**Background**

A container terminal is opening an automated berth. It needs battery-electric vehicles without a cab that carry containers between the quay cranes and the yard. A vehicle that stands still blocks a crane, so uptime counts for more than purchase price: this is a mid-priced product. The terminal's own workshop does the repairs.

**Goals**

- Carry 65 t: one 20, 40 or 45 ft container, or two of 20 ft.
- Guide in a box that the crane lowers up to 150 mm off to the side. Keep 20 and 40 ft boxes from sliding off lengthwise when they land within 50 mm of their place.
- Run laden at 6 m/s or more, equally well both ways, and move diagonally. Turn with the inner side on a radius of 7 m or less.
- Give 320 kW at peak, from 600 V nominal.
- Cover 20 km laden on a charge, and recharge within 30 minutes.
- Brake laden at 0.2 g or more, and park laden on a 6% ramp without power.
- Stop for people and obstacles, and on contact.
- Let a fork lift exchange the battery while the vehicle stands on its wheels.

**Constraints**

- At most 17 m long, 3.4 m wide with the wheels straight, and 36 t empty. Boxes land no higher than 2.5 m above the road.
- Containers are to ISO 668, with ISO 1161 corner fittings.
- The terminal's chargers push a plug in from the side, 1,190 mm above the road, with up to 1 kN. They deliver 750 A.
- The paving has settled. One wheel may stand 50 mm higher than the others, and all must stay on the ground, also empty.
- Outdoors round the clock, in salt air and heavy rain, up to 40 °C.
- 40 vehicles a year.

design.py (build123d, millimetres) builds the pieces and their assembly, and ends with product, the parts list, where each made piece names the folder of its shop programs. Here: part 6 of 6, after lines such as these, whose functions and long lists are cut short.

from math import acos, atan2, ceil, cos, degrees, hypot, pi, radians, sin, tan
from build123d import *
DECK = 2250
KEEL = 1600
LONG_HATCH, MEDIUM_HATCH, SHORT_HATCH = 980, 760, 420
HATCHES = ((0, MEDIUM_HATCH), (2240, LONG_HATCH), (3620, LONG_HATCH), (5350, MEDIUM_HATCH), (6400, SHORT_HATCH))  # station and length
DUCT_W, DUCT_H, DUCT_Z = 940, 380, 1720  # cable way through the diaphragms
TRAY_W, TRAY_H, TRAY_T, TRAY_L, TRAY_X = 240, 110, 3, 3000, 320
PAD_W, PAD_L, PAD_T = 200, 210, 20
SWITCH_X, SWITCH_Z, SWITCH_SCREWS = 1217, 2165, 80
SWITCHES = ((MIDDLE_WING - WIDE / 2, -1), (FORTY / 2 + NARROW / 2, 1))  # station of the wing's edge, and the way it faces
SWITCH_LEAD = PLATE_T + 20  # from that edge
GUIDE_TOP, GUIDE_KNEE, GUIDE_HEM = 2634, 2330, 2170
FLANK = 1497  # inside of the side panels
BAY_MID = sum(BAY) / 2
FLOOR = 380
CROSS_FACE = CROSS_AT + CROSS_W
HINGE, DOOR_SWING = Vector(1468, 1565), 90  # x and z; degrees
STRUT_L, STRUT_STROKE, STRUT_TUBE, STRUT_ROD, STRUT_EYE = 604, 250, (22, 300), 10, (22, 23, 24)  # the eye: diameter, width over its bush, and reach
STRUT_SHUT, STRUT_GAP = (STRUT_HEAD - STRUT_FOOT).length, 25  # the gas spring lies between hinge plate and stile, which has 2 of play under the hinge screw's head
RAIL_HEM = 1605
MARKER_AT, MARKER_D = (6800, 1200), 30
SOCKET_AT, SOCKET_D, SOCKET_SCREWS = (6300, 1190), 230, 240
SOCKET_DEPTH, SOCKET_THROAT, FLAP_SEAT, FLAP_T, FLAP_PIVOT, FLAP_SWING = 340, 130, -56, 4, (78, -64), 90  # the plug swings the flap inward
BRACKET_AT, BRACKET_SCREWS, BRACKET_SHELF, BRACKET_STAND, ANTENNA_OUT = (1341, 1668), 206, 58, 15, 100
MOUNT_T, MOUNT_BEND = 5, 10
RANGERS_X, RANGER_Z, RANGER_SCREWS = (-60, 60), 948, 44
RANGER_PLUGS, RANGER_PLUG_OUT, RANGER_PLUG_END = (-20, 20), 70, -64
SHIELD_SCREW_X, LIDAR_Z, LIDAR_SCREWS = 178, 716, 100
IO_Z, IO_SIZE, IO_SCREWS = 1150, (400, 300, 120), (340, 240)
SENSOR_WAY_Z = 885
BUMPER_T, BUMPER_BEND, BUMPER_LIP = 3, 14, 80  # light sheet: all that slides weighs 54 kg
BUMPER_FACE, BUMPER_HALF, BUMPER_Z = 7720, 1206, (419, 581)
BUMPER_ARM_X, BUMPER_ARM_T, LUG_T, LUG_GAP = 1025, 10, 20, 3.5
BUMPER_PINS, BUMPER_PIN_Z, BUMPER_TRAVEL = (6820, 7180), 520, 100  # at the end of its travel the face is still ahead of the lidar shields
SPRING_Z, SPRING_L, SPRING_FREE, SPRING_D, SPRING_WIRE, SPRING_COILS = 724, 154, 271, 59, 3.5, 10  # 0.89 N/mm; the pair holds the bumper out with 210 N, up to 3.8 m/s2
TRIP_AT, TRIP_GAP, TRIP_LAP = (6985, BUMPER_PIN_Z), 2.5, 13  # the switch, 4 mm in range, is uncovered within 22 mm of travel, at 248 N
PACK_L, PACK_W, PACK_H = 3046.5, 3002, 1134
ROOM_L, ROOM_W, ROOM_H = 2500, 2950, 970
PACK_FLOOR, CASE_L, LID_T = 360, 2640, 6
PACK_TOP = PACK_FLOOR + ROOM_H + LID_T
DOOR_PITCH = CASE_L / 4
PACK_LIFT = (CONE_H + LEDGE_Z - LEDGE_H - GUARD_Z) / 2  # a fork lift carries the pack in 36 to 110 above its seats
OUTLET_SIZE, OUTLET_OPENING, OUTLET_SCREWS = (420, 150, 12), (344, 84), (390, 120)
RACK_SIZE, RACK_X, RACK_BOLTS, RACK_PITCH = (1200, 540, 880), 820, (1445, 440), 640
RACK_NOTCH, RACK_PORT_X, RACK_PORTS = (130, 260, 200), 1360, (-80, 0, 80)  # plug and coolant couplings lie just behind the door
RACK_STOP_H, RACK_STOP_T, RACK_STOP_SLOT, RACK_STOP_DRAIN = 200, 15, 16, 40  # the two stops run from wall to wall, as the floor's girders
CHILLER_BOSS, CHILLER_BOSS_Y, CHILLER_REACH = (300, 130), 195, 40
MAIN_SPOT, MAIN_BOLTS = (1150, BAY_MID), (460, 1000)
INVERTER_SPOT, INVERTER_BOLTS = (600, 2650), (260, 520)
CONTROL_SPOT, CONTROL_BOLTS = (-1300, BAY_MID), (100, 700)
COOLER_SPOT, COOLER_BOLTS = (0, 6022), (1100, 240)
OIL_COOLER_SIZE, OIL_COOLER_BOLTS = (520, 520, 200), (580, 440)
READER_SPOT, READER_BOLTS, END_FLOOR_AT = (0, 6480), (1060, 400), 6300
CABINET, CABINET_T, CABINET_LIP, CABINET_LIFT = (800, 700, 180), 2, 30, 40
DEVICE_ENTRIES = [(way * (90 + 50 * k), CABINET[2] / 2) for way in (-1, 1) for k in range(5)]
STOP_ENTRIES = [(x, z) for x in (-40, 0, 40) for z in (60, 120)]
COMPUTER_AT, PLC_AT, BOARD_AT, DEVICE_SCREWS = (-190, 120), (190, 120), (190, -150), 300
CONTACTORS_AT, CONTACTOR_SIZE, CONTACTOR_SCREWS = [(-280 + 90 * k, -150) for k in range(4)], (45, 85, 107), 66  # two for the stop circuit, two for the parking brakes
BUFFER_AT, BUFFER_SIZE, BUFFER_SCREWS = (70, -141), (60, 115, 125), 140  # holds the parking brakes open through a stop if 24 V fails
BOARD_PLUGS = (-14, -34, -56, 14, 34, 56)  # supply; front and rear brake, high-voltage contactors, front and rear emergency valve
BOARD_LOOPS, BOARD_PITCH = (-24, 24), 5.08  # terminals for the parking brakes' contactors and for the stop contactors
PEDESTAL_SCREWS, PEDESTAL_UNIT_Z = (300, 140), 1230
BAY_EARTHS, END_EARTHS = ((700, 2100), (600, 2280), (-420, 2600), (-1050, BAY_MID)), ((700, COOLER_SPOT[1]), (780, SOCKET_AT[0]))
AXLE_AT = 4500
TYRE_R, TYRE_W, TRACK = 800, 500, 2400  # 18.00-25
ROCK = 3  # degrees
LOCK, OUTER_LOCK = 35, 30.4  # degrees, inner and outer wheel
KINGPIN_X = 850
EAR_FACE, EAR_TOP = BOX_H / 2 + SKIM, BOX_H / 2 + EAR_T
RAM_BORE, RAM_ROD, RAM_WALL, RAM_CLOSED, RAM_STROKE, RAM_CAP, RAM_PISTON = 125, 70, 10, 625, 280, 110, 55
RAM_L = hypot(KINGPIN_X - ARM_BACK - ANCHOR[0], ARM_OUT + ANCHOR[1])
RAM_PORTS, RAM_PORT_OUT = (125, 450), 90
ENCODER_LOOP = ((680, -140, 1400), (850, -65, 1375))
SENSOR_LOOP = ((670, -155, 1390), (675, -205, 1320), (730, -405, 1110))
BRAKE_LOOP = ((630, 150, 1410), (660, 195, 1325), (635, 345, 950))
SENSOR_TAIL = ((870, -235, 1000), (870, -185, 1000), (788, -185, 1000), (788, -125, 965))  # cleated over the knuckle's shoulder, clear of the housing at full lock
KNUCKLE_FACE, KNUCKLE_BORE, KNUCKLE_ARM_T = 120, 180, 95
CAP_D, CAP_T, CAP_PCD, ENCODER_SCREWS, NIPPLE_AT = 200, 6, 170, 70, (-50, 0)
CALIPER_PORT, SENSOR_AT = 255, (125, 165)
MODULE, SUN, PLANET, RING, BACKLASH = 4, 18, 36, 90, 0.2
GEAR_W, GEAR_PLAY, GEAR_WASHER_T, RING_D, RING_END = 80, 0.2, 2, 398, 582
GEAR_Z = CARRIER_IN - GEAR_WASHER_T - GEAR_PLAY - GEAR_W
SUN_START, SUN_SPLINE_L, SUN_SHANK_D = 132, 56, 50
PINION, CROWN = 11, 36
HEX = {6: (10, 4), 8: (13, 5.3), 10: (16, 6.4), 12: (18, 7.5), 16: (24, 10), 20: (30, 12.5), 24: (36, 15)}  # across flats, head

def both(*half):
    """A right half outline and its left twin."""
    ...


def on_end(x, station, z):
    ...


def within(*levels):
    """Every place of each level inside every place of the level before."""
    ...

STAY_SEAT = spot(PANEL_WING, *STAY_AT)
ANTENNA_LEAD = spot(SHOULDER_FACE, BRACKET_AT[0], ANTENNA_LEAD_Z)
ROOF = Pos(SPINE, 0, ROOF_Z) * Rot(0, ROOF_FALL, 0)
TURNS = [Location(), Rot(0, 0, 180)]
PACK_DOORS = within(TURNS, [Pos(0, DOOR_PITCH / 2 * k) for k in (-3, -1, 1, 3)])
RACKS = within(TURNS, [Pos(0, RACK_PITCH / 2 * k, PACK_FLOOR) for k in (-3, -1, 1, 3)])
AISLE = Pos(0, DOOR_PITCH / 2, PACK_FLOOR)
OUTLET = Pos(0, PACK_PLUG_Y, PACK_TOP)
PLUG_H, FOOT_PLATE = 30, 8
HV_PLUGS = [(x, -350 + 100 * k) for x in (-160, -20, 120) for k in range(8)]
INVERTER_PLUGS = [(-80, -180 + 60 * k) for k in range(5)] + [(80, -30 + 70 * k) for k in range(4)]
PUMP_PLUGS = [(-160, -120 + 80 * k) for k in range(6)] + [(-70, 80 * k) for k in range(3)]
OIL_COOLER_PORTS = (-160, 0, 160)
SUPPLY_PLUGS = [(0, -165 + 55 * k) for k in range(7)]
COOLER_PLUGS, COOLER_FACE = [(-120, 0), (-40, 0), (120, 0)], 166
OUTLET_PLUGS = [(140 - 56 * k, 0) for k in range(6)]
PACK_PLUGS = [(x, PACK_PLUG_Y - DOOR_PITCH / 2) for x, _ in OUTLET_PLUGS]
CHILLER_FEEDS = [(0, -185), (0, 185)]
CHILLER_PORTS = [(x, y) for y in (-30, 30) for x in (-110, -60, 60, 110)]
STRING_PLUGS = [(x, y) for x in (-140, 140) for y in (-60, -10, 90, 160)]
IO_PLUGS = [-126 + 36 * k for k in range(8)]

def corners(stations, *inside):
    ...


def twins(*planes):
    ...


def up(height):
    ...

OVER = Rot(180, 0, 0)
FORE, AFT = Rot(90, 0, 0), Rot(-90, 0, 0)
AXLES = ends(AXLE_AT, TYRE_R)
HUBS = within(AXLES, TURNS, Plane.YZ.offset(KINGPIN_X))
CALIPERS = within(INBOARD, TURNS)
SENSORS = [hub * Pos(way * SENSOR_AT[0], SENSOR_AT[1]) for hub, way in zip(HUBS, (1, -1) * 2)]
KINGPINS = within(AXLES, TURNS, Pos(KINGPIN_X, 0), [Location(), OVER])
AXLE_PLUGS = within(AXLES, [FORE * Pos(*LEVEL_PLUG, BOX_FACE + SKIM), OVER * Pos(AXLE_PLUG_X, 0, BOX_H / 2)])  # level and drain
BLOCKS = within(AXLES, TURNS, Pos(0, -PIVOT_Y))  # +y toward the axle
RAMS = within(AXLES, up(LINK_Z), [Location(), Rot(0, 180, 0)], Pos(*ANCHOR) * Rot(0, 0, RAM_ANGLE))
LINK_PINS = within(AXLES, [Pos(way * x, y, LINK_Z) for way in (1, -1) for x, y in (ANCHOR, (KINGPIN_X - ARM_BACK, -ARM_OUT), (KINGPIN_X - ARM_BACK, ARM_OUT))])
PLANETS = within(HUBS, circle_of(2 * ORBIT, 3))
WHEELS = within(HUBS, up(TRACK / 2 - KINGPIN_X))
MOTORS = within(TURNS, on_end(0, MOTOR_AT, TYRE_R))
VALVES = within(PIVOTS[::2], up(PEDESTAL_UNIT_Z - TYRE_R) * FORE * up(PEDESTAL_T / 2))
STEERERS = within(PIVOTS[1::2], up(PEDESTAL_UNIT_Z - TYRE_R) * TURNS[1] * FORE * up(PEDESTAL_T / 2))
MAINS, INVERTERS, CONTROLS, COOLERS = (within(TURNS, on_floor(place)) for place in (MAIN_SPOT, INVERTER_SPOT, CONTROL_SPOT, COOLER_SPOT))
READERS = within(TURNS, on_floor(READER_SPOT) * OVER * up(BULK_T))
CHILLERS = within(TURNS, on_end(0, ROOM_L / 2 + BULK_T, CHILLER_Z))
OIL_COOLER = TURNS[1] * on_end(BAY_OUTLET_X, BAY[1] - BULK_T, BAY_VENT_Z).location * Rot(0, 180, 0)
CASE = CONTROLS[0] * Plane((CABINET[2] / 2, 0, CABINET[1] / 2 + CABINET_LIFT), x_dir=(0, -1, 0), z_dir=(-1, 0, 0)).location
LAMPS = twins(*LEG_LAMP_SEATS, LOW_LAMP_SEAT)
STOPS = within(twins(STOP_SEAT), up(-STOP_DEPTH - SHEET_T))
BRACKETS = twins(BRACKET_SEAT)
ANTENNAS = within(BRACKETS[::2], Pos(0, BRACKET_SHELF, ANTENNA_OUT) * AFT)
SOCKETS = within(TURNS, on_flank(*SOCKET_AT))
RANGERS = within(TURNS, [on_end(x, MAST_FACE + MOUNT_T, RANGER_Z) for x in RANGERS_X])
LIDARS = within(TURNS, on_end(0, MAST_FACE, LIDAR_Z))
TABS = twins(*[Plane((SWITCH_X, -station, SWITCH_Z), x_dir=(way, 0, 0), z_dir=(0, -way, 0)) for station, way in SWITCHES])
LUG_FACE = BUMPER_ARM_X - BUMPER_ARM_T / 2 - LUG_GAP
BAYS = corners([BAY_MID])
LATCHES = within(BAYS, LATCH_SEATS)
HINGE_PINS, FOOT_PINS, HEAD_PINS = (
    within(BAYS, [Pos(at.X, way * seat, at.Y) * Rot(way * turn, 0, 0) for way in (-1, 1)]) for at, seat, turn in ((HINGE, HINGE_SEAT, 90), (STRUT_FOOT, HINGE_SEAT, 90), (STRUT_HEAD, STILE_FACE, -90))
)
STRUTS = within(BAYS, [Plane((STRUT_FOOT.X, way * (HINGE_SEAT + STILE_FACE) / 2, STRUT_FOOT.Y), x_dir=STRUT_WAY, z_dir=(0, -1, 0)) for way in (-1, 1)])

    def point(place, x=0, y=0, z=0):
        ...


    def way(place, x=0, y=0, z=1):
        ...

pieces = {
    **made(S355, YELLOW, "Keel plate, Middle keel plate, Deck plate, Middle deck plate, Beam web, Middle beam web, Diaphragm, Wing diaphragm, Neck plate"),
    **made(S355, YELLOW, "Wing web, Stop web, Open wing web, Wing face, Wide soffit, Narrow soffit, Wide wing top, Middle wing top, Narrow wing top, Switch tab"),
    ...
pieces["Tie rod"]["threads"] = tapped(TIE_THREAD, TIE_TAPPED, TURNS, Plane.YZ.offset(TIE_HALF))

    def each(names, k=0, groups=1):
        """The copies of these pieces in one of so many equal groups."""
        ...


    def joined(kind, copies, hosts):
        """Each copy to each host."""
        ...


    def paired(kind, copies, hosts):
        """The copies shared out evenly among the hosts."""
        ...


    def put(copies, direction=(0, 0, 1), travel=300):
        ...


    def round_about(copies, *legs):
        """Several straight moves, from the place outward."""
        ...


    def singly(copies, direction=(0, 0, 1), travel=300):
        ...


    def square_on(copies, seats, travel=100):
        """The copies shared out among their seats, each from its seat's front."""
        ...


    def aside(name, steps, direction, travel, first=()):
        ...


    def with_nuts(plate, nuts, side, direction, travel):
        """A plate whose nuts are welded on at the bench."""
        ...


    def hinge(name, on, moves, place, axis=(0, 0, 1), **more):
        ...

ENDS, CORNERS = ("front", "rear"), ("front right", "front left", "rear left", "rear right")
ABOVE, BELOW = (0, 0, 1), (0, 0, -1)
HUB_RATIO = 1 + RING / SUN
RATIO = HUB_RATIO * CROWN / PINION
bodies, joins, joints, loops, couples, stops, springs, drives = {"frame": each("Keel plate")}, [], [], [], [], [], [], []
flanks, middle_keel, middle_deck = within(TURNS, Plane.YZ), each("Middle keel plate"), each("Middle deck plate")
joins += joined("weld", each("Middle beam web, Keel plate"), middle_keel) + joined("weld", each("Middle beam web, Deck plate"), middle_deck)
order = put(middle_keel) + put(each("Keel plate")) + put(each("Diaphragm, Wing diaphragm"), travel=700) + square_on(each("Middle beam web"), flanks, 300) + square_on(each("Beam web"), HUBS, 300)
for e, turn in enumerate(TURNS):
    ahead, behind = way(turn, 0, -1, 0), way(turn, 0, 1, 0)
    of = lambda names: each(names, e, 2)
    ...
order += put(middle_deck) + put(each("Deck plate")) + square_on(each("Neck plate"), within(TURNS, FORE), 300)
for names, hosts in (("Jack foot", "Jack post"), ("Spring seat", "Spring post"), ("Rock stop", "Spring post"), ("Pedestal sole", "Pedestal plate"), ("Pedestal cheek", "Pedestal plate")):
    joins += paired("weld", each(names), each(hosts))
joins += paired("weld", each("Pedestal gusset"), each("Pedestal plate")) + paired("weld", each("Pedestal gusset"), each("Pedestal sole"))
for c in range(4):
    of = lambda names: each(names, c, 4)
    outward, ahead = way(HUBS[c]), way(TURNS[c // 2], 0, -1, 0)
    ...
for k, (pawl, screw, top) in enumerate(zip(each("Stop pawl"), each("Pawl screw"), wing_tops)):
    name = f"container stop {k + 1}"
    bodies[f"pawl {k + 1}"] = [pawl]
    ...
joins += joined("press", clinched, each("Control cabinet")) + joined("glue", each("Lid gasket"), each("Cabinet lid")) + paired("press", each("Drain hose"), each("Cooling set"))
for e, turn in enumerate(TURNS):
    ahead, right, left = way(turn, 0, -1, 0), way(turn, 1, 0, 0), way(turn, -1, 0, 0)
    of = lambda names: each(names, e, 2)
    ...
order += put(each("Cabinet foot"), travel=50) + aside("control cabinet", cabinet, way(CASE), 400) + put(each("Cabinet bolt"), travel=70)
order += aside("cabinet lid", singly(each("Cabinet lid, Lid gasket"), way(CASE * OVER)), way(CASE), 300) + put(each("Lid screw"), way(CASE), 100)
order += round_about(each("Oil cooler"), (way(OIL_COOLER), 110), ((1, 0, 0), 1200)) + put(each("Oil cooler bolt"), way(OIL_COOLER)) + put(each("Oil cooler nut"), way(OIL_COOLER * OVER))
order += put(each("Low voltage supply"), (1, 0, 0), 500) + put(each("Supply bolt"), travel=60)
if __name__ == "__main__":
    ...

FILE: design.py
    # Axles
    for e, (end, axle) in enumerate(zip(ENDS, AXLES)):
        of = lambda names: each(names, e, 2)
        ahead, behind, beam = way(axle * FORE), way(axle * AFT), f"{end} axle"
        bodies[beam] = of("Axle chord, Axle plug, Axle breather, Axle front plate, Axle back plate, Axle end plate, Axle ear, Lower ear, Anchor packer, Anchor plate, Trunnion, Trunnion bolt, Differential carrier")
        bodies[beam] += of("Differential bolt, Pivot ball, Shaft bearing, Shaft seal, Lock stop, Kingpin bush, Kingpin cap, Cap bolt, Grease nipple, Encoder, Encoder screw")
        bodies[f"{end} drive line"] = of("Motor rotor, Cardan shaft, Cardan bolt, Pinion shaft")  # on the rocking axis; the cardan joints only take up misalignment
        bodies[f"{end} crown wheel"] = of("Crown wheel")
        bodies[f"{end} tie rod"] = of("Tie rod, Tie rod fork, Tie rod nut")
        joints += [
            hinge(f"{end} rocking", "frame", beam, axle * AFT, range=[-ROCK, ROCK]),
            hinge(f"{end} motor", "frame", f"{end} drive line", MOTORS[e]),
            hinge(f"{end} crown", beam, f"{end} crown wheel", Pos(point(axle)), (1, 0, 0)),
        ]
        joins += joined("weld", of("Axle chord, Axle end plate"), of("Axle front plate, Axle back plate")) + joined("weld", of("Axle end plate"), of("Axle chord"))
        upper, lower = ([chord] for chord in of("Axle chord"))
        joins += joined("weld", of("Axle ear"), upper + of("Axle front plate, Axle back plate"))  # throat 20 along the horns
        joins += joined("weld", of("Lower ear, Anchor packer"), lower) + joined("weld", of("Anchor packer"), of("Anchor plate"))  # throat 12 all round
        joins += paired("press", of("Pivot ball"), of("Trunnion, Differential carrier"))  # a push fit
        joins += paired("weld", of("Lock stop"), of("Axle end plate"))
        steps = put(of("Axle back plate")) + put(of("Axle chord"), ahead) + put(of("Axle end plate"), ahead) + put(of("Axle front plate"), ahead) + square_on(of("Lock stop"), HUBS[2 * e : 2 * e + 2])
        steps += put(of("Axle ear")) + put(of("Lower ear"), BELOW) + singly(of("Anchor packer, Anchor plate"), BELOW) + square_on(of("Axle plug"), AXLE_PLUGS[2 * e : 2 * e + 2]) + put(of("Axle breather"), travel=50)
        # Trunnion and differential go on with a liquid gasket, which is left out
        steps += put(of("Trunnion"), ahead) + put(of("Trunnion bolt"), ahead) + put(of("Differential carrier, Pinion shaft, Crown wheel, Side gear"), behind, 400) + put(of("Differential bolt"), behind)
        links = aside(f"{end} tie rod", put(of("Tie rod")) + [s for k, at in enumerate(HUBS[2 * e : 2 * e + 2]) for s in singly(of("Tie rod nut, Tie rod fork")[k::2], way(at), 150)], behind, 200)
        for c, hand in ((2 * e, 1), (2 * e + 1, -1)):
            at = lambda names: each(names, c, 4)
            name, hub, outward, pins = CORNERS[c], HUBS[c], way(HUBS[c]), KINGPINS[2 * c : 2 * c + 2]
            rolling = (0, 0, outward[0])
            knuckle, wheel = f"{name} knuckle", f"{name} hub"
            anchor_pin, ram_pin, tie_pin = zip(at("Link pin"), at("Circlip"))
            anchor_bush, *arm_bushes = at("Eye bush")
            bodies[beam] += [anchor_bush, *anchor_pin]  # link pins float in fork and bush; here they go with the bush
            bodies[knuckle] = at("Knuckle, Kingpin, Cross pin, Kingpin shim, Thrust washer, Dirt seal, Encoder magnet, Spindle, Spindle bolt, Spindle bush, Bell seal, Bearing cone, Caliper, Caliper bolt, Wheel sensor")
            bodies[knuckle] += [*at("Bearing spacer, Toothed plate, Ring gear, Ring retainer, Retainer screw, Plate bolt, Plate dowel"), *arm_bushes, *ram_pin, *tie_pin]
            bodies[wheel] = at("Hub, Hub seal, Bearing cup, Brake disc, Disc bolt, Planet pin, Planet washer, Planet circlip, Planet carrier, Sun washer, Hub O-ring, Hub plug, Carrier bolt, Wheel stud, Wheel nut, Rim, Tyre")
            bodies |= {f"{name} {part.lower()}": at(part) for part in ("Cylinder barrel", "Cylinder rod")}
            bodies |= {f"{name} sun shaft": at("Sun shaft, Joint bell, Bell circlip"), f"{name} half shaft": at("Half shaft, Joint boot, Side gear")}
            joints += [
                hinge(f"{name} steering", beam, knuckle, pins[0], range=sorted((hand * LOCK, -hand * OUTER_LOCK))),
                hinge(f"{name} wheel", knuckle, wheel, WHEELS[c], rolling),
                hinge(f"{name} sun", knuckle, f"{name} sun shaft", hub * up(SUN_START), rolling),
                hinge(f"{name} differential", beam, f"{name} half shaft", hub * up(70 - KINGPIN_X), rolling),
                hinge(f"{name} anchor", beam, f"{name} cylinder barrel", LINK_PINS[3 * c]),
                hinge(f"{name} stroke", f"{name} cylinder barrel", f"{name} cylinder rod", RAMS[c], (1, 0, 0), type="slide", range=[RAM_CLOSED - RAM_L, RAM_CLOSED + RAM_STROKE - RAM_L]),
            ]
            loops.append({"between": [f"{name} cylinder rod", knuckle], "at": point(LINK_PINS[3 * c + 1]), "axis": ABOVE})
            for k in range(3):
                gear, needles = at("Planet gear")[k], at("Planet bearing")[k]
                bodies[f"{name} planet gear {k + 1}"] = [gear, needles]
                joints.append(hinge(f"{name} planet {k + 1}", wheel, f"{name} planet gear {k + 1}", PLANETS[3 * c + k] * up(GEAR_Z + GEAR_W / 2), rolling))
                couples.append({"follows": f"{name} planet {k + 1}", "drive": f"{name} wheel", "ratio": -RING / PLANET, "between": [gear, *at("Ring gear")]})
            # The differential is open: in a bend its side gears turn at different speeds. Here both follow the crown wheel
            train = [
                {"follows": f"{name} sun", "drive": f"{name} wheel", "ratio": HUB_RATIO, "between": at("Sun shaft, Planet gear")[:2]},
                {"follows": f"{name} differential", "drive": f"{name} sun", "ratio": 1, "between": at("Half shaft, Joint bell")},
                {"follows": f"{end} crown", "drive": f"{name} differential", "ratio": 1, "between": of("Crown wheel") + at("Side gear"), "unit": True},
            ]
            couples += train if hand == 1 else [two | {"follows": two["drive"], "drive": two["follows"], "ratio": 1 / two["ratio"], "between": two["between"][::-1]} for two in train[::-1]]
            stops.append({"joint": f"{end} rocking", "at": -hand * ROCK, "between": at("Axle ear, Rock stop")})
            stops.append({"joint": f"{name} steering", "at": hand * LOCK, "between": at("Knuckle, Lock stop")})
            # At 180 bar a cylinder pulls 152 kN and pushes 221 kN. Their arms shrink from 0.24 m to 0.14 m at full lock, where the tied pair still gives 34.9 kN m a wheel; 20 deg/s on both axles takes 209 l/min
            drives.append({"joint": f"{name} steering", "by": at("Cylinder barrel, Cylinder rod"), "rated": 23000, "peak": 34000, "speed": 20})
            joins += joined("press", at("Kingpin, Cross pin, Wheel sensor") + arm_bushes, at("Knuckle")) + joined("press", [anchor_bush], of("Anchor plate"))
            joins += joined("press", at("Spindle bush, Bell seal, Plate dowel"), at("Spindle")) + joined("press", at("Bearing cup, Hub seal, Wheel stud"), at("Hub")) + joined("press", at("Planet pin, Sun washer"), at("Planet carrier"))
            joins += joined("press", at("Bearing cone"), at("Spindle"))  # a push fit, so that the spacer can set their play
            joins += joined("press", at("Hub O-ring"), at("Planet carrier"))  # stretched onto the spigot; the flange squeezes it by a fifth on the floor of the hub's step
            inner, outer = ([cone, cup] for cone, cup in zip(at("Bearing cone"), at("Bearing cup")))
            inward = way(hub * OVER)
            steps += square_on(at("Kingpin bush"), pins, 120) + singly(at("Shaft bearing, Shaft seal"), outward)
            thrust = [step for names in ("Kingpin shim", "Thrust washer", "Dirt seal") for step in square_on(at(names), pins)]
            steps += aside(f"{name} knuckle", put(at("Knuckle")) + thrust + put(at("Wheel sensor"), inward), outward, 300) + put(at("Eye bush"), BELOW, 80)
            steps += square_on(at("Kingpin"), pins, 250) + put(at("Cross pin"), outward) + put(at("Encoder magnet"), travel=50)
            steps += square_on(at("Kingpin cap"), pins) + square_on(at("Cap bolt"), pins) + square_on(at("Grease nipple"), pins)
            steps += put(at("Encoder"), travel=50) + put(at("Encoder screw"), travel=80)
            spindle = put(at("Spindle")) + singly(at("Spindle bush, Bell seal"), inward, 100) + put(at("Half shaft, Joint bell, Joint boot"), inward, 100) + put(at("Bell circlip, Plate dowel"), outward)
            steps += aside(f"{name} spindle", spindle, outward, 1000) + put(at("Spindle bolt"), outward, 450)
            steps += aside(f"{name} hub", put(at("Hub")) + put(at("Wheel stud"), inward, 150) + put(inner, inward, 100) + singly(at("Hub seal, Brake disc"), inward, 100) + put(at("Disc bolt"), inward, 100), outward, 350)
            steps += put(outer, outward) + put(at("Bearing spacer"), outward)
            steps += aside(f"{name} ring gear", singly(at("Ring gear, Toothed plate, Ring retainer"), inward, 50) + put(at("Retainer screw"), inward, 30), outward, 150)
            steps += put(at("Plate bolt"), outward, 200) + put(at("Sun shaft"), outward, 470)
            carrier = put(at("Planet carrier")) + put(at("Hub O-ring, Sun washer") + at("Planet washer")[1::2], inward, 50) + put(at("Planet gear"), inward, 50) + put(at("Planet bearing"), inward, 100)
            carrier += put(at("Planet washer")[::2], inward, 50) + put(at("Planet pin"), inward, 170) + put(at("Planet circlip, Hub plug"), outward, 30)
            steps += aside(f"{name} carrier", carrier, outward, 120) + put(at("Carrier bolt"), outward, 80)
            steps += square_on(at("Caliper"), within(CALIPERS[2 * c : 2 * c + 2], Plane.YZ), 200) + put(at("Caliper bolt"), inward, 220)
            links += put(at("Cylinder barrel, Cylinder rod"), ahead, 200)
        for k, direction in enumerate((ahead, ahead, behind)):
            links += round_about(of("Link pin")[k::3], (ABOVE, 150), (direction, 400), (BELOW, 700))
        links += put(of("Circlip"), BELOW, 30)
        for k, direction in enumerate((ahead, behind)):
            block, race, ball, nipple = of("Pivot block, Pivot race, Pivot ball, Pivot nipple")[k::2]
            steps += aside(f"{end} pivot {k + 1}", put([block]) + put([race, ball], [-v for v in direction], 130) + put([nipple], way(BLOCKS[2 * e + k], 1, 0, 0)), direction, 200)
        order += aside(beam, steps, BELOW, 800)
        for bolts, direction in ((of("Pivot bolt")[:4], ahead), (of("Pivot bolt")[4:], behind)):
            order += round_about(bolts, (BELOW, 120), (direction, 400), (BELOW, 700))
        for bolts, side in ((of("Cardan bolt")[4:8], 1), (of("Cardan bolt")[:4], -1)):
            order += round_about(bolts, (behind, 120), (way(axle, side, 0, 0), 1600))
        order += links
        right, left = CORNERS[2 * e : 2 * e + 2]
        joints.append(hinge(f"{end} tie", f"{right} knuckle", f"{end} tie rod", LINK_PINS[6 * e + 2]))
        loops.append({"between": [f"{end} tie rod", f"{left} knuckle"], "at": point(LINK_PINS[6 * e + 5]), "axis": ABOVE})
        # The motor turns both wheels of its axle through 19.64 : 1 at 92%, up to 7 m/s; its whole torque is listed on one of them
        drives.append({"joint": f"{right} wheel", "by": of("Motor stator, Motor rotor"), "rated": round(1100 * RATIO * 0.92), "peak": round(2100 * RATIO * 0.92), "speed": round(degrees(7000 / TYRE_R)), "brake": True})
        couples.append({"follows": f"{end} motor", "drive": f"{end} crown", "ratio": way(axle, 1, 0, 0)[0] * -CROWN / PINION, "between": of("Pinion shaft, Crown wheel"), "unit": True})
    for names, hosts in (("Dirt seal", "Thrust washer"), ("Shaft bearing", "Axle end plate"), ("Shaft seal", "Axle end plate"), ("Pivot race", "Pivot block"), ("Planet bearing", "Planet gear")):
        joins += paired("press", each(names), each(hosts))
    joins += paired("press", each("Kingpin bush")[::2], each("Axle ear")) + paired("press", each("Kingpin bush")[1::2], each("Lower ear")) + paired("crimp", each("Joint boot"), each("Half shaft"))
    joins += paired("snap", each("Circlip, Planet circlip, Bell circlip"), each("Link pin, Planet pin, Joint bell")) + paired("glue", each("Lamp lens"), each("Lamp body"))
    for c, hub in enumerate(HUBS):
        order += put(each("Rim, Tyre", c, 4), way(hub), 600) + put(each("Wheel nut", c, 4), way(hub), 200)

    # Battery
    joins += joined("weld", each("Battery wall, Battery partition, Battery skid"), each("Battery floor")) + joined("weld", each("Battery wall, Battery partition"), each("Battery roof"))
    joins += joined("weld", each("Rack bar, Rack stop, Aisle bar") + each("Door bar")[::2], each("Battery floor")) + joined("weld", each("Door bar")[1::2], each("Battery roof"))
    joins += joined("weld", each("Rack stop"), each("Battery wall, Battery partition"))  # up both flanks of each stop, over its whole height
    joins += paired("weld", each("Battery hook"), each("Battery wall")) + paired("weld", each("Battery shoe"), each("Battery hook")) + paired("weld", each("Chiller bar"), each("Battery wall"))
    joins += paired("weld", each("Battery mullion"), each("Battery partition"))  # the corners under the gaskets are welded up and dressed flush
    joins += paired("weld", each("Door rib"), each("Battery door")) + paired("weld", each("Door spacer"), each("Battery door")) + paired("glue", each("Door gasket"), each("Battery door"))
    steps = put(each("Battery floor")) + put(each("Battery skid, Rack bar, Aisle bar") + each("Door bar")[::2], BELOW, 200) + singly(each("Rack stop, Battery wall, Battery partition")) + put(each("Battery hook"), travel=1000)
    steps += square_on(each("Chiller bar"), within(CHILLERS, OVER)) + put(each("Battery mullion"), travel=1000)
    steps += put(each("Battery shoe"), BELOW, 100) + with_nuts(each("Battery roof"), each("Door bar")[1::2], BELOW, ABOVE, 300)
    steps += [step for names in ("Battery manager", "Aisle bolt") for step in round_about(each(names), (ABOVE, RACK_STOP_H + 40), ((1, 0, 0), 1700))]
    steps += put(each("Battery outlet"), travel=100) + put(each("Outlet screw"), travel=50)
    steps += square_on(each("Battery chiller"), CHILLERS) + square_on(each("Chiller bolt"), CHILLERS, 300) + put(each("Battery vent"), BELOW, 200) + put(each("Vent screw"), BELOW, 200)
    steps += square_on(each("Battery rack"), flanks, 1350) + [step for k in range(2) for step in round_about(each("Rack bolt", k, 2), (ABOVE, 60), (way(flanks[k]), 200))]
    for k, door in enumerate(PACK_DOORS):
        steps += aside(f"battery door {k + 1}", singly(each("Battery door, Door rib, Door spacer, Door gasket", k, len(PACK_DOORS)), way(door, -1, 0, 0), 100), way(door, 1, 0, 0), 100)
    steps += square_on(each("Battery door screw"), flanks)
    order += aside("battery", steps, (1, 0, 0), PACK_W + 100, first=((ABOVE, PACK_LIFT),)) + put(each("Battery bolt"), travel=120)

    # Panels, sensors and bumpers
    for e, (end, turn) in enumerate(zip(ENDS, TURNS)):
        of = lambda names: each(names, e, 2)
        here = lambda places: places[e * len(places) // 2 : (e + 1) * len(places) // 2]
        ahead, behind, sides = way(turn, 0, -1, 0), way(turn, 0, 1, 0), here(HUBS)
        cheeks, shoulders = of("Cheek right, Cheek left"), of("Shoulder right, Shoulder left")
        joins += joined("weld", cheeks, of("Nose")) + paired("weld", shoulders, cheeks) + paired("weld", of("Stop bracket"), cheeks) + joined("weld", of("Upper shield, Shield fin"), of("Lower shield"))
        joins += paired("snap", of("Shoulder grommet"), shoulders) + paired("weld", of("Shoulder nut"), shoulders)
        joins += joined("weld", of("Bumper corner right, Bumper corner left, Bumper arm"), of("Bumper beam"))
        order += put(of("Lidar"), ahead, 100) + round_about(of("Lidar screw"), (behind, 60), (ABOVE, 400))
        order += put(of("Bumper spring"), ahead) + put(of("Lower panel"), ahead) + put(of("Panel screw")[:4], ahead, 50) + square_on(of("Panel screw")[4:], here(twins(STAY_SEAT)))
        steps = put(of("Sensor bridge")) + put(of("Range camera, Camera window"), ahead, 50) + put(of("Radar"), ahead, 50) + put(of("Ranger screw"), behind, 50)
        order += aside(f"{end} bridge", steps, ahead, 300, first=((ahead, 36), (BELOW, 50))) + put(of("Bridge bolt"), ahead)
        order += aside(f"{end} shield", singly(of("Lower shield, Shield fin, Upper shield"), ahead), ahead, 200) + put(of("Shield bolt"), ahead)
        steps = put(of("Nose")) + square_on(cheeks, sides) + put(shoulders) + put(of("Shoulder nut"), behind, 30) + square_on(of("Stop bracket"), within(here(STOPS), OVER))
        for k, seat in enumerate(here(STOPS)):
            steps += put(of("Stop box, Stop button")[k::2], way(seat), 100) + put(of("Stop screw")[2 * k : 2 * k + 2], way(seat * OVER), 30)
        order += aside(f"{end} hood", steps, ahead, 2100) + square_on(of("Skirt screw"), sides) + square_on(of("Marker lamp"), sides)
        order += [step for nut, side in zip(of("Marker nut"), sides) for step in round_about([nut], (way(side), -60), (BELOW, 1100))]
        order += put(of("Charging socket, Socket flap"), way(sides[0]), 400) + put(of("Socket screw"), way(sides[0]), 50)
        bodies[f"{end} socket flap"] = of("Socket flap")
        joints.append(hinge(f"{end} inlet", "frame", f"{end} socket flap", SOCKETS[e] * Pos(0, *FLAP_PIVOT), (1, 0, 0), range=[0, FLAP_SWING], holds_by="load"))
        stops += [{"joint": f"{end} inlet", "at": swing, "between": of("Socket flap, Charging socket")} for swing in (0, FLAP_SWING)]
        for k, seat in enumerate(here(LAMPS)):
            order += put(of("Lamp body, Lamp lens")[k::6], way(seat), 50) + put(of("Lamp screw")[2 * k : 2 * k + 2], way(seat), 50)
        order += [step for names in ("Shoulder grommet", "Antenna bracket", "Bracket screw") for step in square_on(of(names), here(BRACKETS))]
        order += put(of("Antenna"), travel=100) + put(of("Antenna nut"), BELOW, 30)
        steps = put(of("Bumper beam")) + put(of("Bumper arm"), behind) + square_on(of("Bumper corner right, Bumper corner left"), sides)
        order += aside(f"{end} bumper", steps, ahead, 800) + square_on(of("Track roller"), sides) + square_on(of("Roller nut"), sides[::-1], 60)
        bodies[f"{end} bumper beam"] = of("Bumper beam, Bumper corner right, Bumper corner left, Bumper arm")
        joints.append(hinge(f"{end} bumper", "frame", f"{end} bumper beam", turn * Pos(BUMPER_ARM_X, -BUMPER_PINS[1], BUMPER_PIN_Z) * AFT, type="slide", range=[0, BUMPER_TRAVEL]))
        stops += [{"joint": f"{end} bumper", "at": travel, "between": [of("Bumper arm")[0], of(stop)[0]]} for travel, stop in ((0, "Track roller"), (BUMPER_TRAVEL, "Cross beam"))]
        for copy, seat in zip(of("Bumper spring"), here(twins(on_end(BUMPER_ARM_X, CROSS_FACE, SPRING_Z)))):
            springs.append({"copy": copy, "from": ["frame", point(seat)], "to": [f"{end} bumper beam", point(seat, z=SPRING_L)]})
        order += square_on(of("Fender right, Fender left"), sides, 950)
    for c, (corner, bay) in enumerate(zip(CORNERS, BAYS)):
        of = lambda names: each(names, c, 4)
        door, outward, inward, latches = f"{corner} bay door", way(bay, 1, 0, 0), way(bay, -1, 0, 0), [f"{corner} latch {k + 1}" for k in range(2)]
        bodies[door] = of("Bay door, Door stile, Latch cup, Latch screw") + of("Strut screw")[1::2]
        joins += joined("weld", of("Door stile"), of("Bay door"))
        joints.append(hinge(f"{corner} door", "frame", door, bay * Pos(HINGE.X, 0, HINGE.Y), (0, -1, 0), range=[0, DOOR_SWING], after=dict.fromkeys(latches, 90)))
        stops += [{"joint": f"{corner} door", "at": swing, "between": of("Bay door") + each("Bulkhead", c // 2, 2)} for swing in (0, DOOR_SWING)]
        order += aside(door, put(of("Bay door")) + put(of("Door stile"), inward), outward, 300)
        for k, latch in enumerate(latches):
            n, strut = 2 * c + k, f"{corner} gas spring {k + 1}"
            tube, rod, pivot, foot, head, cup, cam = each("Gas spring tube, Gas spring rod, Hinge screw, Strut screw, Latch cup, Latch cam", n, len(STRUTS))
            bodies |= {f"{strut} tube": [tube], f"{strut} rod": [rod], f"{latch} cam": [cam]}
            joints += [
                hinge(f"{strut} foot", "frame", f"{strut} tube", STRUTS[n]),
                hinge(f"{strut} stroke", f"{strut} tube", f"{strut} rod", STRUTS[n], (1, 0, 0), type="slide", range=[STRUT_L - STRUT_STROKE - STRUT_SHUT, STRUT_L - STRUT_SHUT]),
                hinge(latch, door, f"{latch} cam", LATCHES[n], range=[0, 90], holds_by=[cup, cam]),
            ]
            loops.append({"between": [f"{strut} rod", door], "at": point(STRUTS[n], STRUT_SHUT), "axis": way(STRUTS[n])})
            order += round_about([tube, rod], (inward, 100), (ABOVE, 550), (way(HINGE_PINS[n]), 60), (ABOVE, 100), (outward, 400))
            for screw, seat in ((pivot, HINGE_PINS[n]), (foot, FOOT_PINS[n]), (head, HEAD_PINS[n])):
                order += round_about([screw], (way(seat), 60), (inward, 40), (ABOVE, RAIL_HEM + 100 - seat.position.Z), (way(HINGE_PINS[n]), 150), (outward, 400))
            order.append({"put": [cup, cam], "turn": {"at": point(LATCHES[n]), "axis": outward, "angle": 90}, "from": outward, "travel": 60})
        order += put(of("Latch screw"), outward, 50)
    order += square_on(each("Side cover"), HUBS, 950) + square_on(each("Cover screw"), corners([0], ROOF), 50)
    order += square_on(each("Web grommet"), HUBS) + square_on(each("Deck switch"), TABS) + square_on(each("Switch screw"), TABS)
    for cover, gasket in zip(each("Long hatch cover, Medium hatch cover, Short hatch cover"), each("Long hatch gasket, Medium hatch gasket, Short hatch gasket")):
        joins.append([gasket, cover, "glue"])
        order += aside(f"{cover} with its gasket", singly([cover, gasket], BELOW, 50), ABOVE, 500)
    order += put(each("Hatch screw"), travel=50)

    def lead(d, finish, points, onto=None, on="frame"):
        """A cable along straight runs, with bends of five diameters; its last run lies on another body if one is named."""
        points = [Vector(p) for p in points]
        runs = [b - a for a, b in zip(points, points[1:])]
        through = [[on, points[0], runs[0].normalized()]]
        for k, (corner, a, b) in enumerate(zip(points[1:], runs, runs[1:])):
            room = min(a.length * (0.45 if k else 0.9), b.length * (0.45 if b is not runs[-1] else 0.9))
            reach = min(max(5 * d, 40) * tan(radians(a.get_angle(b)) / 2) + d, room)
            through += [[on, corner - a.normalized() * reach, a.normalized()], [on, corner + b.normalized() * reach, b.normalized()]]
        if onto:  # a free loop
            del through[-3:]
        return {"d": d, "finish": finish, "through": through + [[onto or on, points[-1], runs[-1].normalized()]]}

    def looped(d, finish, points, tail, onto):
        """Cleated to the frame, then hanging free through its last point, with slack for full lock and full rocking together; its tail lies on another body."""
        *laid, belly = points
        cable, end = lead(d, finish, laid), lead(d, finish, tail, on=onto)["through"]
        cable["through"] += [[onto, belly, (end[0][1] - laid[-1]).normalized()], *end]
        return cable

    def plugs(place, spots, height):
        return [Vector(point(place, x, y, height + PLUG_H)) for x, y in spots]

    def riser(plug, level, x):
        """From a plug up, and across to where the spine is open."""
        reach = HATCHES[1][0] + LONG_HATCH / 2 - 25
        return [plug, Vector(plug.X, plug.Y, level), Vector(x, max(-reach, min(reach, plug.Y)), level)]

    def bridge(a, b, level):
        return [a, (a.X, a.Y, level), (b.X, b.Y, level), b]

    def trunks(tray, runs):
        """Cables that rise into the spine, lie side by side in a tray and come down again."""
        laid = []
        for k, (d, finish, *halves) in enumerate(runs):
            x, z = tray + 27 * (k % 8 - 3.5), DUCT_Z + 18 + 27 * (k // 8)
            tops = [Vector(half[-1]) for half in halves]
            toward = 1 if tops[1].Y > tops[0].Y else -1
            over = DUCT_Z + 170 + 6 * k
            first, last = ([*half, (top.X, top.Y, over), (x, top.Y + s * 250, over), (x, top.Y + s * 550, z)] for half, top, s in zip(halves, tops, (toward, -toward)))
            laid.append(lead(d, finish, first + last[::-1]))
        return laid

    def in_cabinet(*points):
        return [Vector(point(CASE, *p)) for p in points]

    # Rails
    #   450 to 750 V, 790 A peak: eight strings -> battery manager -> roof outlet -> high-voltage box (fuses, contactors), on 2 x 185 mm2 a pole. From the manager: each chiller 6 A.
    #     From the box: each inverter 355 A peak on 95 mm2; each charging socket 750 A on 2 x 185 mm2 a pole; hydraulic unit 100 A peak, and from it the oil cooler's fan 1 A; each cooling set 5 A; converter 7 A.
    #     A charging socket is dead until its own two-pole contactor closes, with the plug seated and the parking brakes on.
    #   24 V, from fused outlets of the converter and its buffer batteries: each I/O box 5 A; each steering controller with its valves 6 A; safety controller and computer 4 A; stop circuit with the buffer module 17 A.
    #   Earth: every high-voltage case has its own lead to an M12 bolt in the frame, on bare metal: 185 mm2 for box, sockets and battery, 50 mm2 for inverters, motors and hydraulic unit. The charging socket earths the frame.
    # Loads and inputs
    #   Traction motor: three phases and the resolver's lead from its inverter; coolant from the cooling set through inverter and motor.
    #   Battery racks: coolant from the nearer chiller, and back.
    #   Steering cylinders and calipers: hoses from the axle's valve block, which the hydraulic unit feeds; its proportional coils hang on the steering controller. The eight calipers give 0.25 g laden.
    #   Oil cooler: two hoses and its fan's lead from the hydraulic unit. A mean loss of 4.5 kW leaves the oil 15 K over the air.
    #   Kingpin encoders, wheel sensors and the middle deck switches: steering controller, on CAN to the computer.
    #   Lamps, markers, lidar, camera, radar, both antennas, end deck switches, charging pilot, stop buttons and bumper switches: I/O box, on one multicore lead to the cabinet.
    #   Stop circuit: buttons, bumpers and lidars reach the safety controller on two channels. It holds two safety contactors in series, reads their mirror contacts before each start, and drops the inverters' safe torque off.
    #     These two switch the stop board's fuses for the high-voltage contactors 3 A and each emergency valve 1.2 A. Without current the calipers get 75 bar within 0.4 s: 112 kN, 0.39 g empty, which wet tyres hold.
    #     Over 46 t, found from the inverters' torque on pulling away, the steering controllers add pressure up to 0.25 g, and ease it if a wheel sensor shows slip.
    #   Parking brakes: a second pair of contactors, on safe outputs of its own, switches the board's fuses for each spring brake 5 A. It stays closed through a stop, and opens once the wheels stand, or after 7 s.
    #     If 24 V fails, the emergency valves trip at once, and the buffer module feeds the parking brakes, the safety controller's electronics and its outputs to this second pair for those 7 s.
    #     The brakes hold 69 kN, a slope of 7% laden. If the buffer module fails too on the move, 1.5 times their torque is 2.1 kN m in the cardan shaft and 3.4 in a half shaft.
    # Plugs, lugs, and the cleats that hold each run every 400 mm are left out
    ORANGE, SIGNAL, HOSE, COOLANT, SUPPLY, EARTH = "#e8640c rubber", "#2c2c2c rubber", "black rubber", "#24509c rubber", "red rubber", "#6aa520 rubber"
    box, pump = plugs(MAINS[0], HV_PLUGS, 700), plugs(MAINS[1], PUMP_PLUGS, 380)
    pack, supply = plugs(OUTLET, OUTLET_PLUGS, OUTLET_SIZE[2]), plugs(CONTROLS[1], SUPPLY_PLUGS, 400)
    feeds = [riser(plug, 1340 + 55 * (k // 8), 170 - 50 * (k // 8)) for k, plug in enumerate(box)]
    entries = in_cabinet(*[(x, PLC_AT[1] + 80, z) for x, z in DEVICE_ENTRIES])
    controls = [riser(entry, 1400, -170) for entry in entries]

    # In the cabinet: supply -> stop board -> each channel's two contactors in series -> the board's fuses -> glands. The parking brakes' channel passes the buffer module before its contactors
    columns, row = [x for x, _ in CONTACTORS_AT], CONTACTORS_AT[0][1]
    top, bottom, under = row + CONTACTOR_SIZE[1] / 2, row - CONTACTOR_SIZE[1] / 2, PLC_AT[1] - 80
    terminals = [(BOARD_AT[0] + x, BOARD_AT[1] + 46, 22) for x in BOARD_PLUGS]
    poles = [BOARD_AT[0] + x + side * BOARD_PITCH / 2 for x in BOARD_LOOPS for side in (-1, 1)]
    cables = [lead(8, SIGNAL, in_cabinet((COMPUTER_AT[0] + 135, PLC_AT[1], 22), (PLC_AT[0] - 135, PLC_AT[1], 22)))]
    for k, (x, pole) in enumerate(zip(columns, poles[::-1])):
        low, high, output = bottom - 85 + 15 * k, under - 45 - 15 * k, 65 + 15 * k
        hops = [(pole, BOARD_AT[1] - 46), (x, bottom)]
        if k == 3:  # into the buffer module and out again
            hops[1:1] = [(BUFFER_AT[0] + side * 15, BUFFER_AT[1] - BUFFER_SIZE[1] / 2) for side in (1, -1)]
        for a, b in zip(hops[::2], hops[1::2]):
            cables.append(lead(4.5, SUPPLY, in_cabinet((*a, 22), (a[0], low, 22), (b[0], low, 22), (*b, 22))))
        cables.append(lead(6, SIGNAL, in_cabinet((x + 14, top, 38), (x + 14, high, 38), (output, high, 38), (output, under, 38))))  # coil and mirror contact
    cables.append(lead(6, SIGNAL, in_cabinet((BUFFER_AT[0] + 24, BUFFER_AT[1] + BUFFER_SIZE[1] / 2, 8), (BUFFER_AT[0] + 24, under, 8))))  # buffered supply and ready contact
    for first, second in (columns[:2], columns[2:]):
        cables.append(lead(4.5, SUPPLY, in_cabinet((first, top, 60), (first, top + 45, 60), (second, top + 45, 60), (second, top, 60))))
    stop_leads = [in_cabinet(start, (start[0], 5 - 10 * k, start[2]), (x, 5 - 10 * k, z), (x, CABINET[1] / 2, z)) for k, (start, (x, z)) in enumerate(zip(terminals, STOP_ENTRIES))]
    stop_risers = [inside + riser(gland, 1430 + 30 * (k % 2), -130 + 30 * (k % 2))[1:] for k, (*inside, gland) in enumerate(stop_leads)]
    brakes = [Vector(point(motor, 0, 165, -320)) for motor in MOTORS]
    for (*inside, gland), load, level in ((stop_leads[1], brakes[0], 1490), (stop_leads[3], box[20], 1560)):
        cables.append(lead(8, SIGNAL, inside + bridge(gland, load, level)[1:]))
    cables.append(lead(12, SIGNAL, bridge(entries[5], box[11], 1530)))
    for (d, finish), plug, x in zip(((25, HOSE), (10, ORANGE), (25, HOSE)), pump[6:], OIL_COOLER_PORTS):
        inlet = Vector(point(OIL_COOLER, x, OIL_COOLER_SIZE[1] / 2 + PLUG_H, OIL_COOLER_SIZE[2] / 2))
        cables.append(lead(d, finish, [*riser(plug, 1200, inlet.X), (inlet.X, inlet.Y, 1200), inlet]))
    power = [(24, ORANGE, feeds[k], [plug]) for k, plug in zip((7, 15, 22, 23), pack)] + [(24, EARTH, feeds[9], pack[4:5])]
    power += [(20, ORANGE, feeds[4], riser(pump[0], 1380, 40)), (12, ORANGE, feeds[12], riser(supply[0], 1380, 170))]
    signal = [(12, SIGNAL, controls[4], pack[5:]), (12, SIGNAL, controls[6], riser(pump[1], 1380, -170)), (8, SIGNAL, stop_risers[2], brakes[1:])]
    signal += [(10, SUPPLY, stop_risers[0], riser(supply[1], 1380, -40)), (10, SUPPLY, controls[9], riser(supply[6], 1380, -40))]

    # In the battery: leads and hoses run along the aisle, and over each rack to the notch behind its door
    cables += [lead(d, finish, [plug, (plug.X, plug.Y, PACK_TOP - PLUG_H)]) for (d, finish), plug in zip([(24, ORANGE)] * 4 + [(24, EARTH), (12, SIGNAL)], plugs(AISLE, PACK_PLUGS, 450))]
    strings, over = plugs(AISLE, STRING_PLUGS, 450), PACK_FLOOR + (RACK_SIZE[2] + ROOM_H) / 2
    for k, (rack, plug) in enumerate(zip(RACKS, strings[4:] + strings[3::-1])):
        flow, socket, back = plugs(rack, [(RACK_PORT_X, y) for y in RACK_PORTS], RACK_SIZE[2] - RACK_NOTCH[2])
        along = [(plug.X, y, PACK_FLOOR + 690 + 20 * (k % 4)) for y in (plug.Y, socket.Y) if abs(plug.Y - socket.Y) > 1]
        cables.append(lead(18, ORANGE, [plug, *along, *bridge(Vector(plug.X, socket.Y), socket, over)[1:]]))
        ports = [Vector(point(CHILLERS[socket.Y > 0], x, CHILLER_BOSS_Y + y, -CHILLER_REACH)) for x, y in CHILLER_PORTS if (y > 0) == (abs(socket.Y) < DOOR_PITCH)]
        for port, coupling in zip([port for port in ports if port.X * socket.X > 0], (flow, back)):
            cables.append(lead(20, COOLANT, [port, *bridge(Vector(port.X, coupling.Y, port.Z), coupling, over)]))
    for feed, chiller in zip(plugs(AISLE, CHILLER_FEEDS, 450), CHILLERS):
        inlet = Vector(point(chiller, 0, CHILLER_BOSS_Y, -CHILLER_REACH))
        cables.append(lead(10, ORANGE, [feed, (feed.X, feed.Y, inlet.Z), inlet]))
    for e, (end, turn) in enumerate(zip(ENDS, TURNS)):
        at = lambda x, station, z: Vector(point(turn, x, -station, z))
        sign = way(turn, 1, 0, 0)[0]
        inverter = plugs(INVERTERS[e], INVERTER_PLUGS, 220)
        cooler = [[plug, plug + (0, 0, 160), (plug.X, -sign * END_FLOOR_AT, 1400)] for plug in plugs(COOLERS[e], COOLER_PLUGS, 620)]
        motor = plugs(MOTORS[e] * AFT, [(0, -150 + 60 * k) for k in range(6)], 300)
        port = lambda place, x, side=1: Vector(point(place, x, side * (86 + PLUG_H), 45))
        io_at, io_top = CROSS_FACE - IO_SIZE[2] / 2, IO_Z + IO_SIZE[1] / 2 + PLUG_H
        io_riser = lambda x: [at(x, io_at, io_top), at(x, io_at, 1450), at(x, 6450, 1450)]
        steer_riser = lambda x: [port(STEERERS[e], -x), port(STEERERS[e], -x) + (0, 0, 100), at(x, 3950, 1446)]
        steer_drop = lambda x: [port(STEERERS[e], -x, -1), port(STEERERS[e], -x, -1) - (0, 0, 60), at(x, 3900, PEDESTAL_UNIT_Z - 146 - PLUG_H)]
        cables += [lead(d, finish, bridge(a, b, 1280)) for (d, finish), a, b in zip([(20, ORANGE)] * 3 + [(12, SIGNAL), (24, COOLANT)], inverter, motor)]
        for k in range(2):
            if e == 0:
                cables.append(lead(20, ORANGE, bridge(box[2 + 8 * k], inverter[5 + k], 1240 + 50 * k)))
            else:
                power.append((20, ORANGE, feeds[6 + 8 * k], riser(inverter[5 + k], 1380, 120 + 50 * k)))
            inlet = port(VALVES[e], 120 * k - 60)
            signal.append((25, HOSE, riser(pump[2 + 2 * e + k], 1450, -120), [inlet, inlet + (0, 0, 120), at(120 * k - 60, 5150, 1466)]))
        for k, x in zip(((0, 8, 16, 17), (5, 13, 18, 19))[e], (-75, -25, 25, 75)):
            power.append((24, ORANGE, feeds[k], [point(SOCKETS[e], x, 0, -SOCKET_DEPTH), at(180, SOCKET_AT[0] - x, SOCKET_AT[1])]))
        signal.append((8, SIGNAL, stop_risers[4 + e], [port(VALVES[e], 20), port(VALVES[e], 20) + (0, 0, 120), at(20, 5150, 1466)]))
        power += [(12, ORANGE, feeds[1 + 2 * e], cooler[2]), (10, SUPPLY, riser(supply[2 + e], 1380, 100), io_riser(120)), (10, SUPPLY, riser(supply[4 + e], 1380, 40), steer_drop(20))]
        cases = [at(MAIN_SPOT[0] - 246, 2100, 560), at(600, INVERTER_SPOT[1] - 221, 560), at(-290, 2600, 560), at(CONTROL_SPOT[0] + (CABINET[2] / 2, 146)[e], BAY_MID, 560), at(506, COOLER_SPOT[1], 560), point(SOCKETS[e], 0, -60, -SOCKET_DEPTH)]
        for d, place, case in zip(((24, 14)[e], 14, 14, 8, 8, 24), BAY_EARTHS + END_EARTHS, cases):
            cables.append(lead(d, EARTH, [at(*place, FLOOR + HEX[12][1]), at(*place, Vector(case).Z), case]))
        signal += [(24, COOLANT, cooler[0], riser(inverter[8], 1330, 70 * sign)), (24, COOLANT, cooler[1], motor[5:])]
        signal += [(12, SIGNAL, controls[e], io_riser(0)), (12, SIGNAL, controls[2 + e], steer_riser(20))]
        if e == 0:
            cables.append(lead(12, SIGNAL, bridge(entries[7], inverter[7], 1500)))
        else:
            signal.append((12, SIGNAL, controls[8], riser(inverter[7], 1500, -170)))
        cables.append(lead(10, SIGNAL, bridge(port(STEERERS[e], 20), port(VALVES[e], -20), KEEL - 130)))
        io_low = lambda x: [at(x, io_at, 2 * IO_Z - io_top), at(x, io_at, SENSOR_WAY_Z)]
        cables.append(lead(8, SIGNAL, [*io_low(0), at(0, 7180, SENSOR_WAY_Z), at(0, 7300, LIDAR_Z), point(LIDARS[e])]))
        for x, seat in zip(RANGERS_X, RANGERS[2 * e :]):
            for plug in RANGER_PLUGS:
                cables.append(lead(6, SIGNAL, [*io_low(x + plug / 5), at(x + plug, 7380, SENSOR_WAY_Z - 10), *[point(seat, plug, RANGER_PLUG_END - drop, RANGER_PLUG_OUT) for drop in (50, 0)]]))
            cables.append(lead(3, EARTH, [point(seat, *p) for p in ((-45, -14, 50), (-62, -14, 50), (-62, -90, 40), (-62, -90, -40), (-RANGER_SCREWS / 2, 0, -40), (-RANGER_SCREWS / 2, 0, -MOUNT_T - 3))]))
        cables.append(lead(8, SIGNAL, [*io_low(120), at(120, 6640, SENSOR_WAY_Z), at(1000, 6640, SENSOR_WAY_Z), at(1000, READER_SPOT[1] - 60, 600), point(READERS[e], 1000, -60, 30), point(READERS[e], 700, 0, 30), point(READERS[e], 496 + PLUG_H, 0, 30)]))
        for c, hand in ((2 * e, 1), (2 * e + 1, -1)):
            to = lambda x, station, z: at(hand * x, station, z)
            io = lambda k, x: [to(IO_SIZE[0] / 2 + PLUG_H, io_at, IO_Z + IO_PLUGS[k]), to(x, io_at, IO_Z + IO_PLUGS[k])]
            back_of = lambda seat, reach=70: [point(seat, z=-reach), point(seat)]
            cables += [lead(6, SIGNAL, io(k, x) + back_of(LAMPS[3 * c + n])) for n, (k, x) in enumerate(((6, 760), (5, 900), (1, 800)))]
            cables += [lead(8, SIGNAL, io(3, 900) + back_of(STOPS[c])), lead(6, SIGNAL, io(2, 780) + [to(1100, *MARKER_AT), to(FLANK - 22, *MARKER_AT)])]
            cables.append(lead(6, SIGNAL, io(0, 740) + [to(820, 6900, 950), to(820, 6900, 590), to(860, *TRIP_AT), to(LUG_FACE - LUG_T - 45, *TRIP_AT)]))
            if hand == 1:
                hole = twins(ANTENNA_LEAD)[c]
                cables.append(lead(10, SIGNAL, io(4, 1000) + [point(hole, z=-90), point(hole, z=ANTENNA_OUT + 40), point(ANTENNAS[e], 0, -40)]))
                cables.append(lead(8, SIGNAL, io(7, 800) + back_of(SOCKETS[e] * Pos(0, 60, -SOCKET_DEPTH), 150)))
            (middle, inward), (forty, outward) = SWITCHES
            cables.append(lead(6, SIGNAL, [to(x, forty + SWITCH_LEAD, z) for x, z in ((SWITCH_X - 20, SWITCH_Z), (60, SWITCH_Z), (60, 1800))] + io_riser(60 * hand)[::-1]))
            signal.append((6, SIGNAL, [to(x, middle - SWITCH_LEAD, SWITCH_Z) for x in (SWITCH_X - 20, 150)], steer_drop(60 * hand)))
            beside = lambda spots: [to(x, AXLE_AT + y, z) for x, y, z in spots]
            loop = lambda start, spots: [start, (start.X, start.Y, KEEL - 130), (start.X, beside(spots)[0].Y, KEEL - 130), *beside(spots)]
            knuckle = f"{CORNERS[c]} knuckle"
            cables.append(looped(8, SIGNAL, loop(port(STEERERS[e], -60 * hand), ENCODER_LOOP), back_of(KINGPINS[2 * c] * up(EAR_TOP + CAP_T + 55) * OVER, 20), f"{end} axle"))
            cables.append(looped(6, SIGNAL, loop(port(STEERERS[e], -100 * hand), SENSOR_LOOP), [*beside(SENSOR_TAIL), point(SENSORS[c], z=-25)], knuckle))
            cables.append(looped(12, HOSE, loop(port(VALVES[e], 100 * hand), BRAKE_LOOP), back_of(CALIPERS[2 * c + 1] * Pos(CALIPER_PORT, 0, KNUCKLE_FACE - 15), 30), knuckle))
            cables.append(lead(10, HOSE, [point(HUBS[c], x, y, KNUCKLE_FACE + 30) for x, y in both((-182, -125), (-80, -210))], on=knuckle))  # from caliper to caliper
            for x, along in zip((60, 100), RAM_PORTS):
                start, seat = port(VALVES[e], x * hand, -1), RAMS[c] * Pos(along, -RAM_PORT_OUT, 0) * AFT
                cables.append(lead(20, HOSE, [start, start - (0, 0, 70), to(x + along / 3, AXLE_AT + 560, 900)] + back_of(seat, 200), f"{CORNERS[c]} cylinder barrel"))
    cables += trunks(TRAY_X, power) + trunks(-TRAY_X, signal)

    product = {
        "name": "Autonomous port container vehicle",
        "yearly": 40,
        "pieces": pieces,
        "bodies": bodies,
        "joins": joins,
        "joints": joints,
        "loops": loops,
        "couples": couples,
        "stops": stops,
        "springs": springs,
        "bends": [list(two) for two in zip(each("Rubber spring"), each("Axle ear"))],
        "drives": drives,
        "rolls": {"along": [0, -1, 0], "wheels": [[f"{name} wheel", tyre] for name, tyre in zip(CORNERS, each("Tyre"))]},
        "tools": [{"on": "Middle deck plate-1", "at": [0, 0, DECK + PAD_T], "payload_kg": 65000}],  # on the deck; a loaded box has its weight up to 1.3 m higher
        "carries": [{"on": [pad for c in range(4) for pad in each("Stop pad, Landing pad", c, 4)[::3]], "newtons": 638000}],
        "cables": cables,
        "order": order,
        "show": [
            {"move": {"roll": 2500}, "seconds": 1.5},
            {"move": {"roll": 3500, "front right steering": 34, "rear left steering": -30}, "seconds": 1.5},
            {"move": {"roll": 4500, "front right steering": -25, "rear left steering": -25}, "seconds": 2},
            {"move": {"roll": 5500, "front right steering": 0, "rear left steering": 0}, "seconds": 1.5},
        ],
        "spec": {"size": [PACK_W, 2 * (BUMPER_FACE + BUMPER_T), GUIDE_TOP], "grams": 29_000_000, "volts": 600, "watts": 320_000},
    }
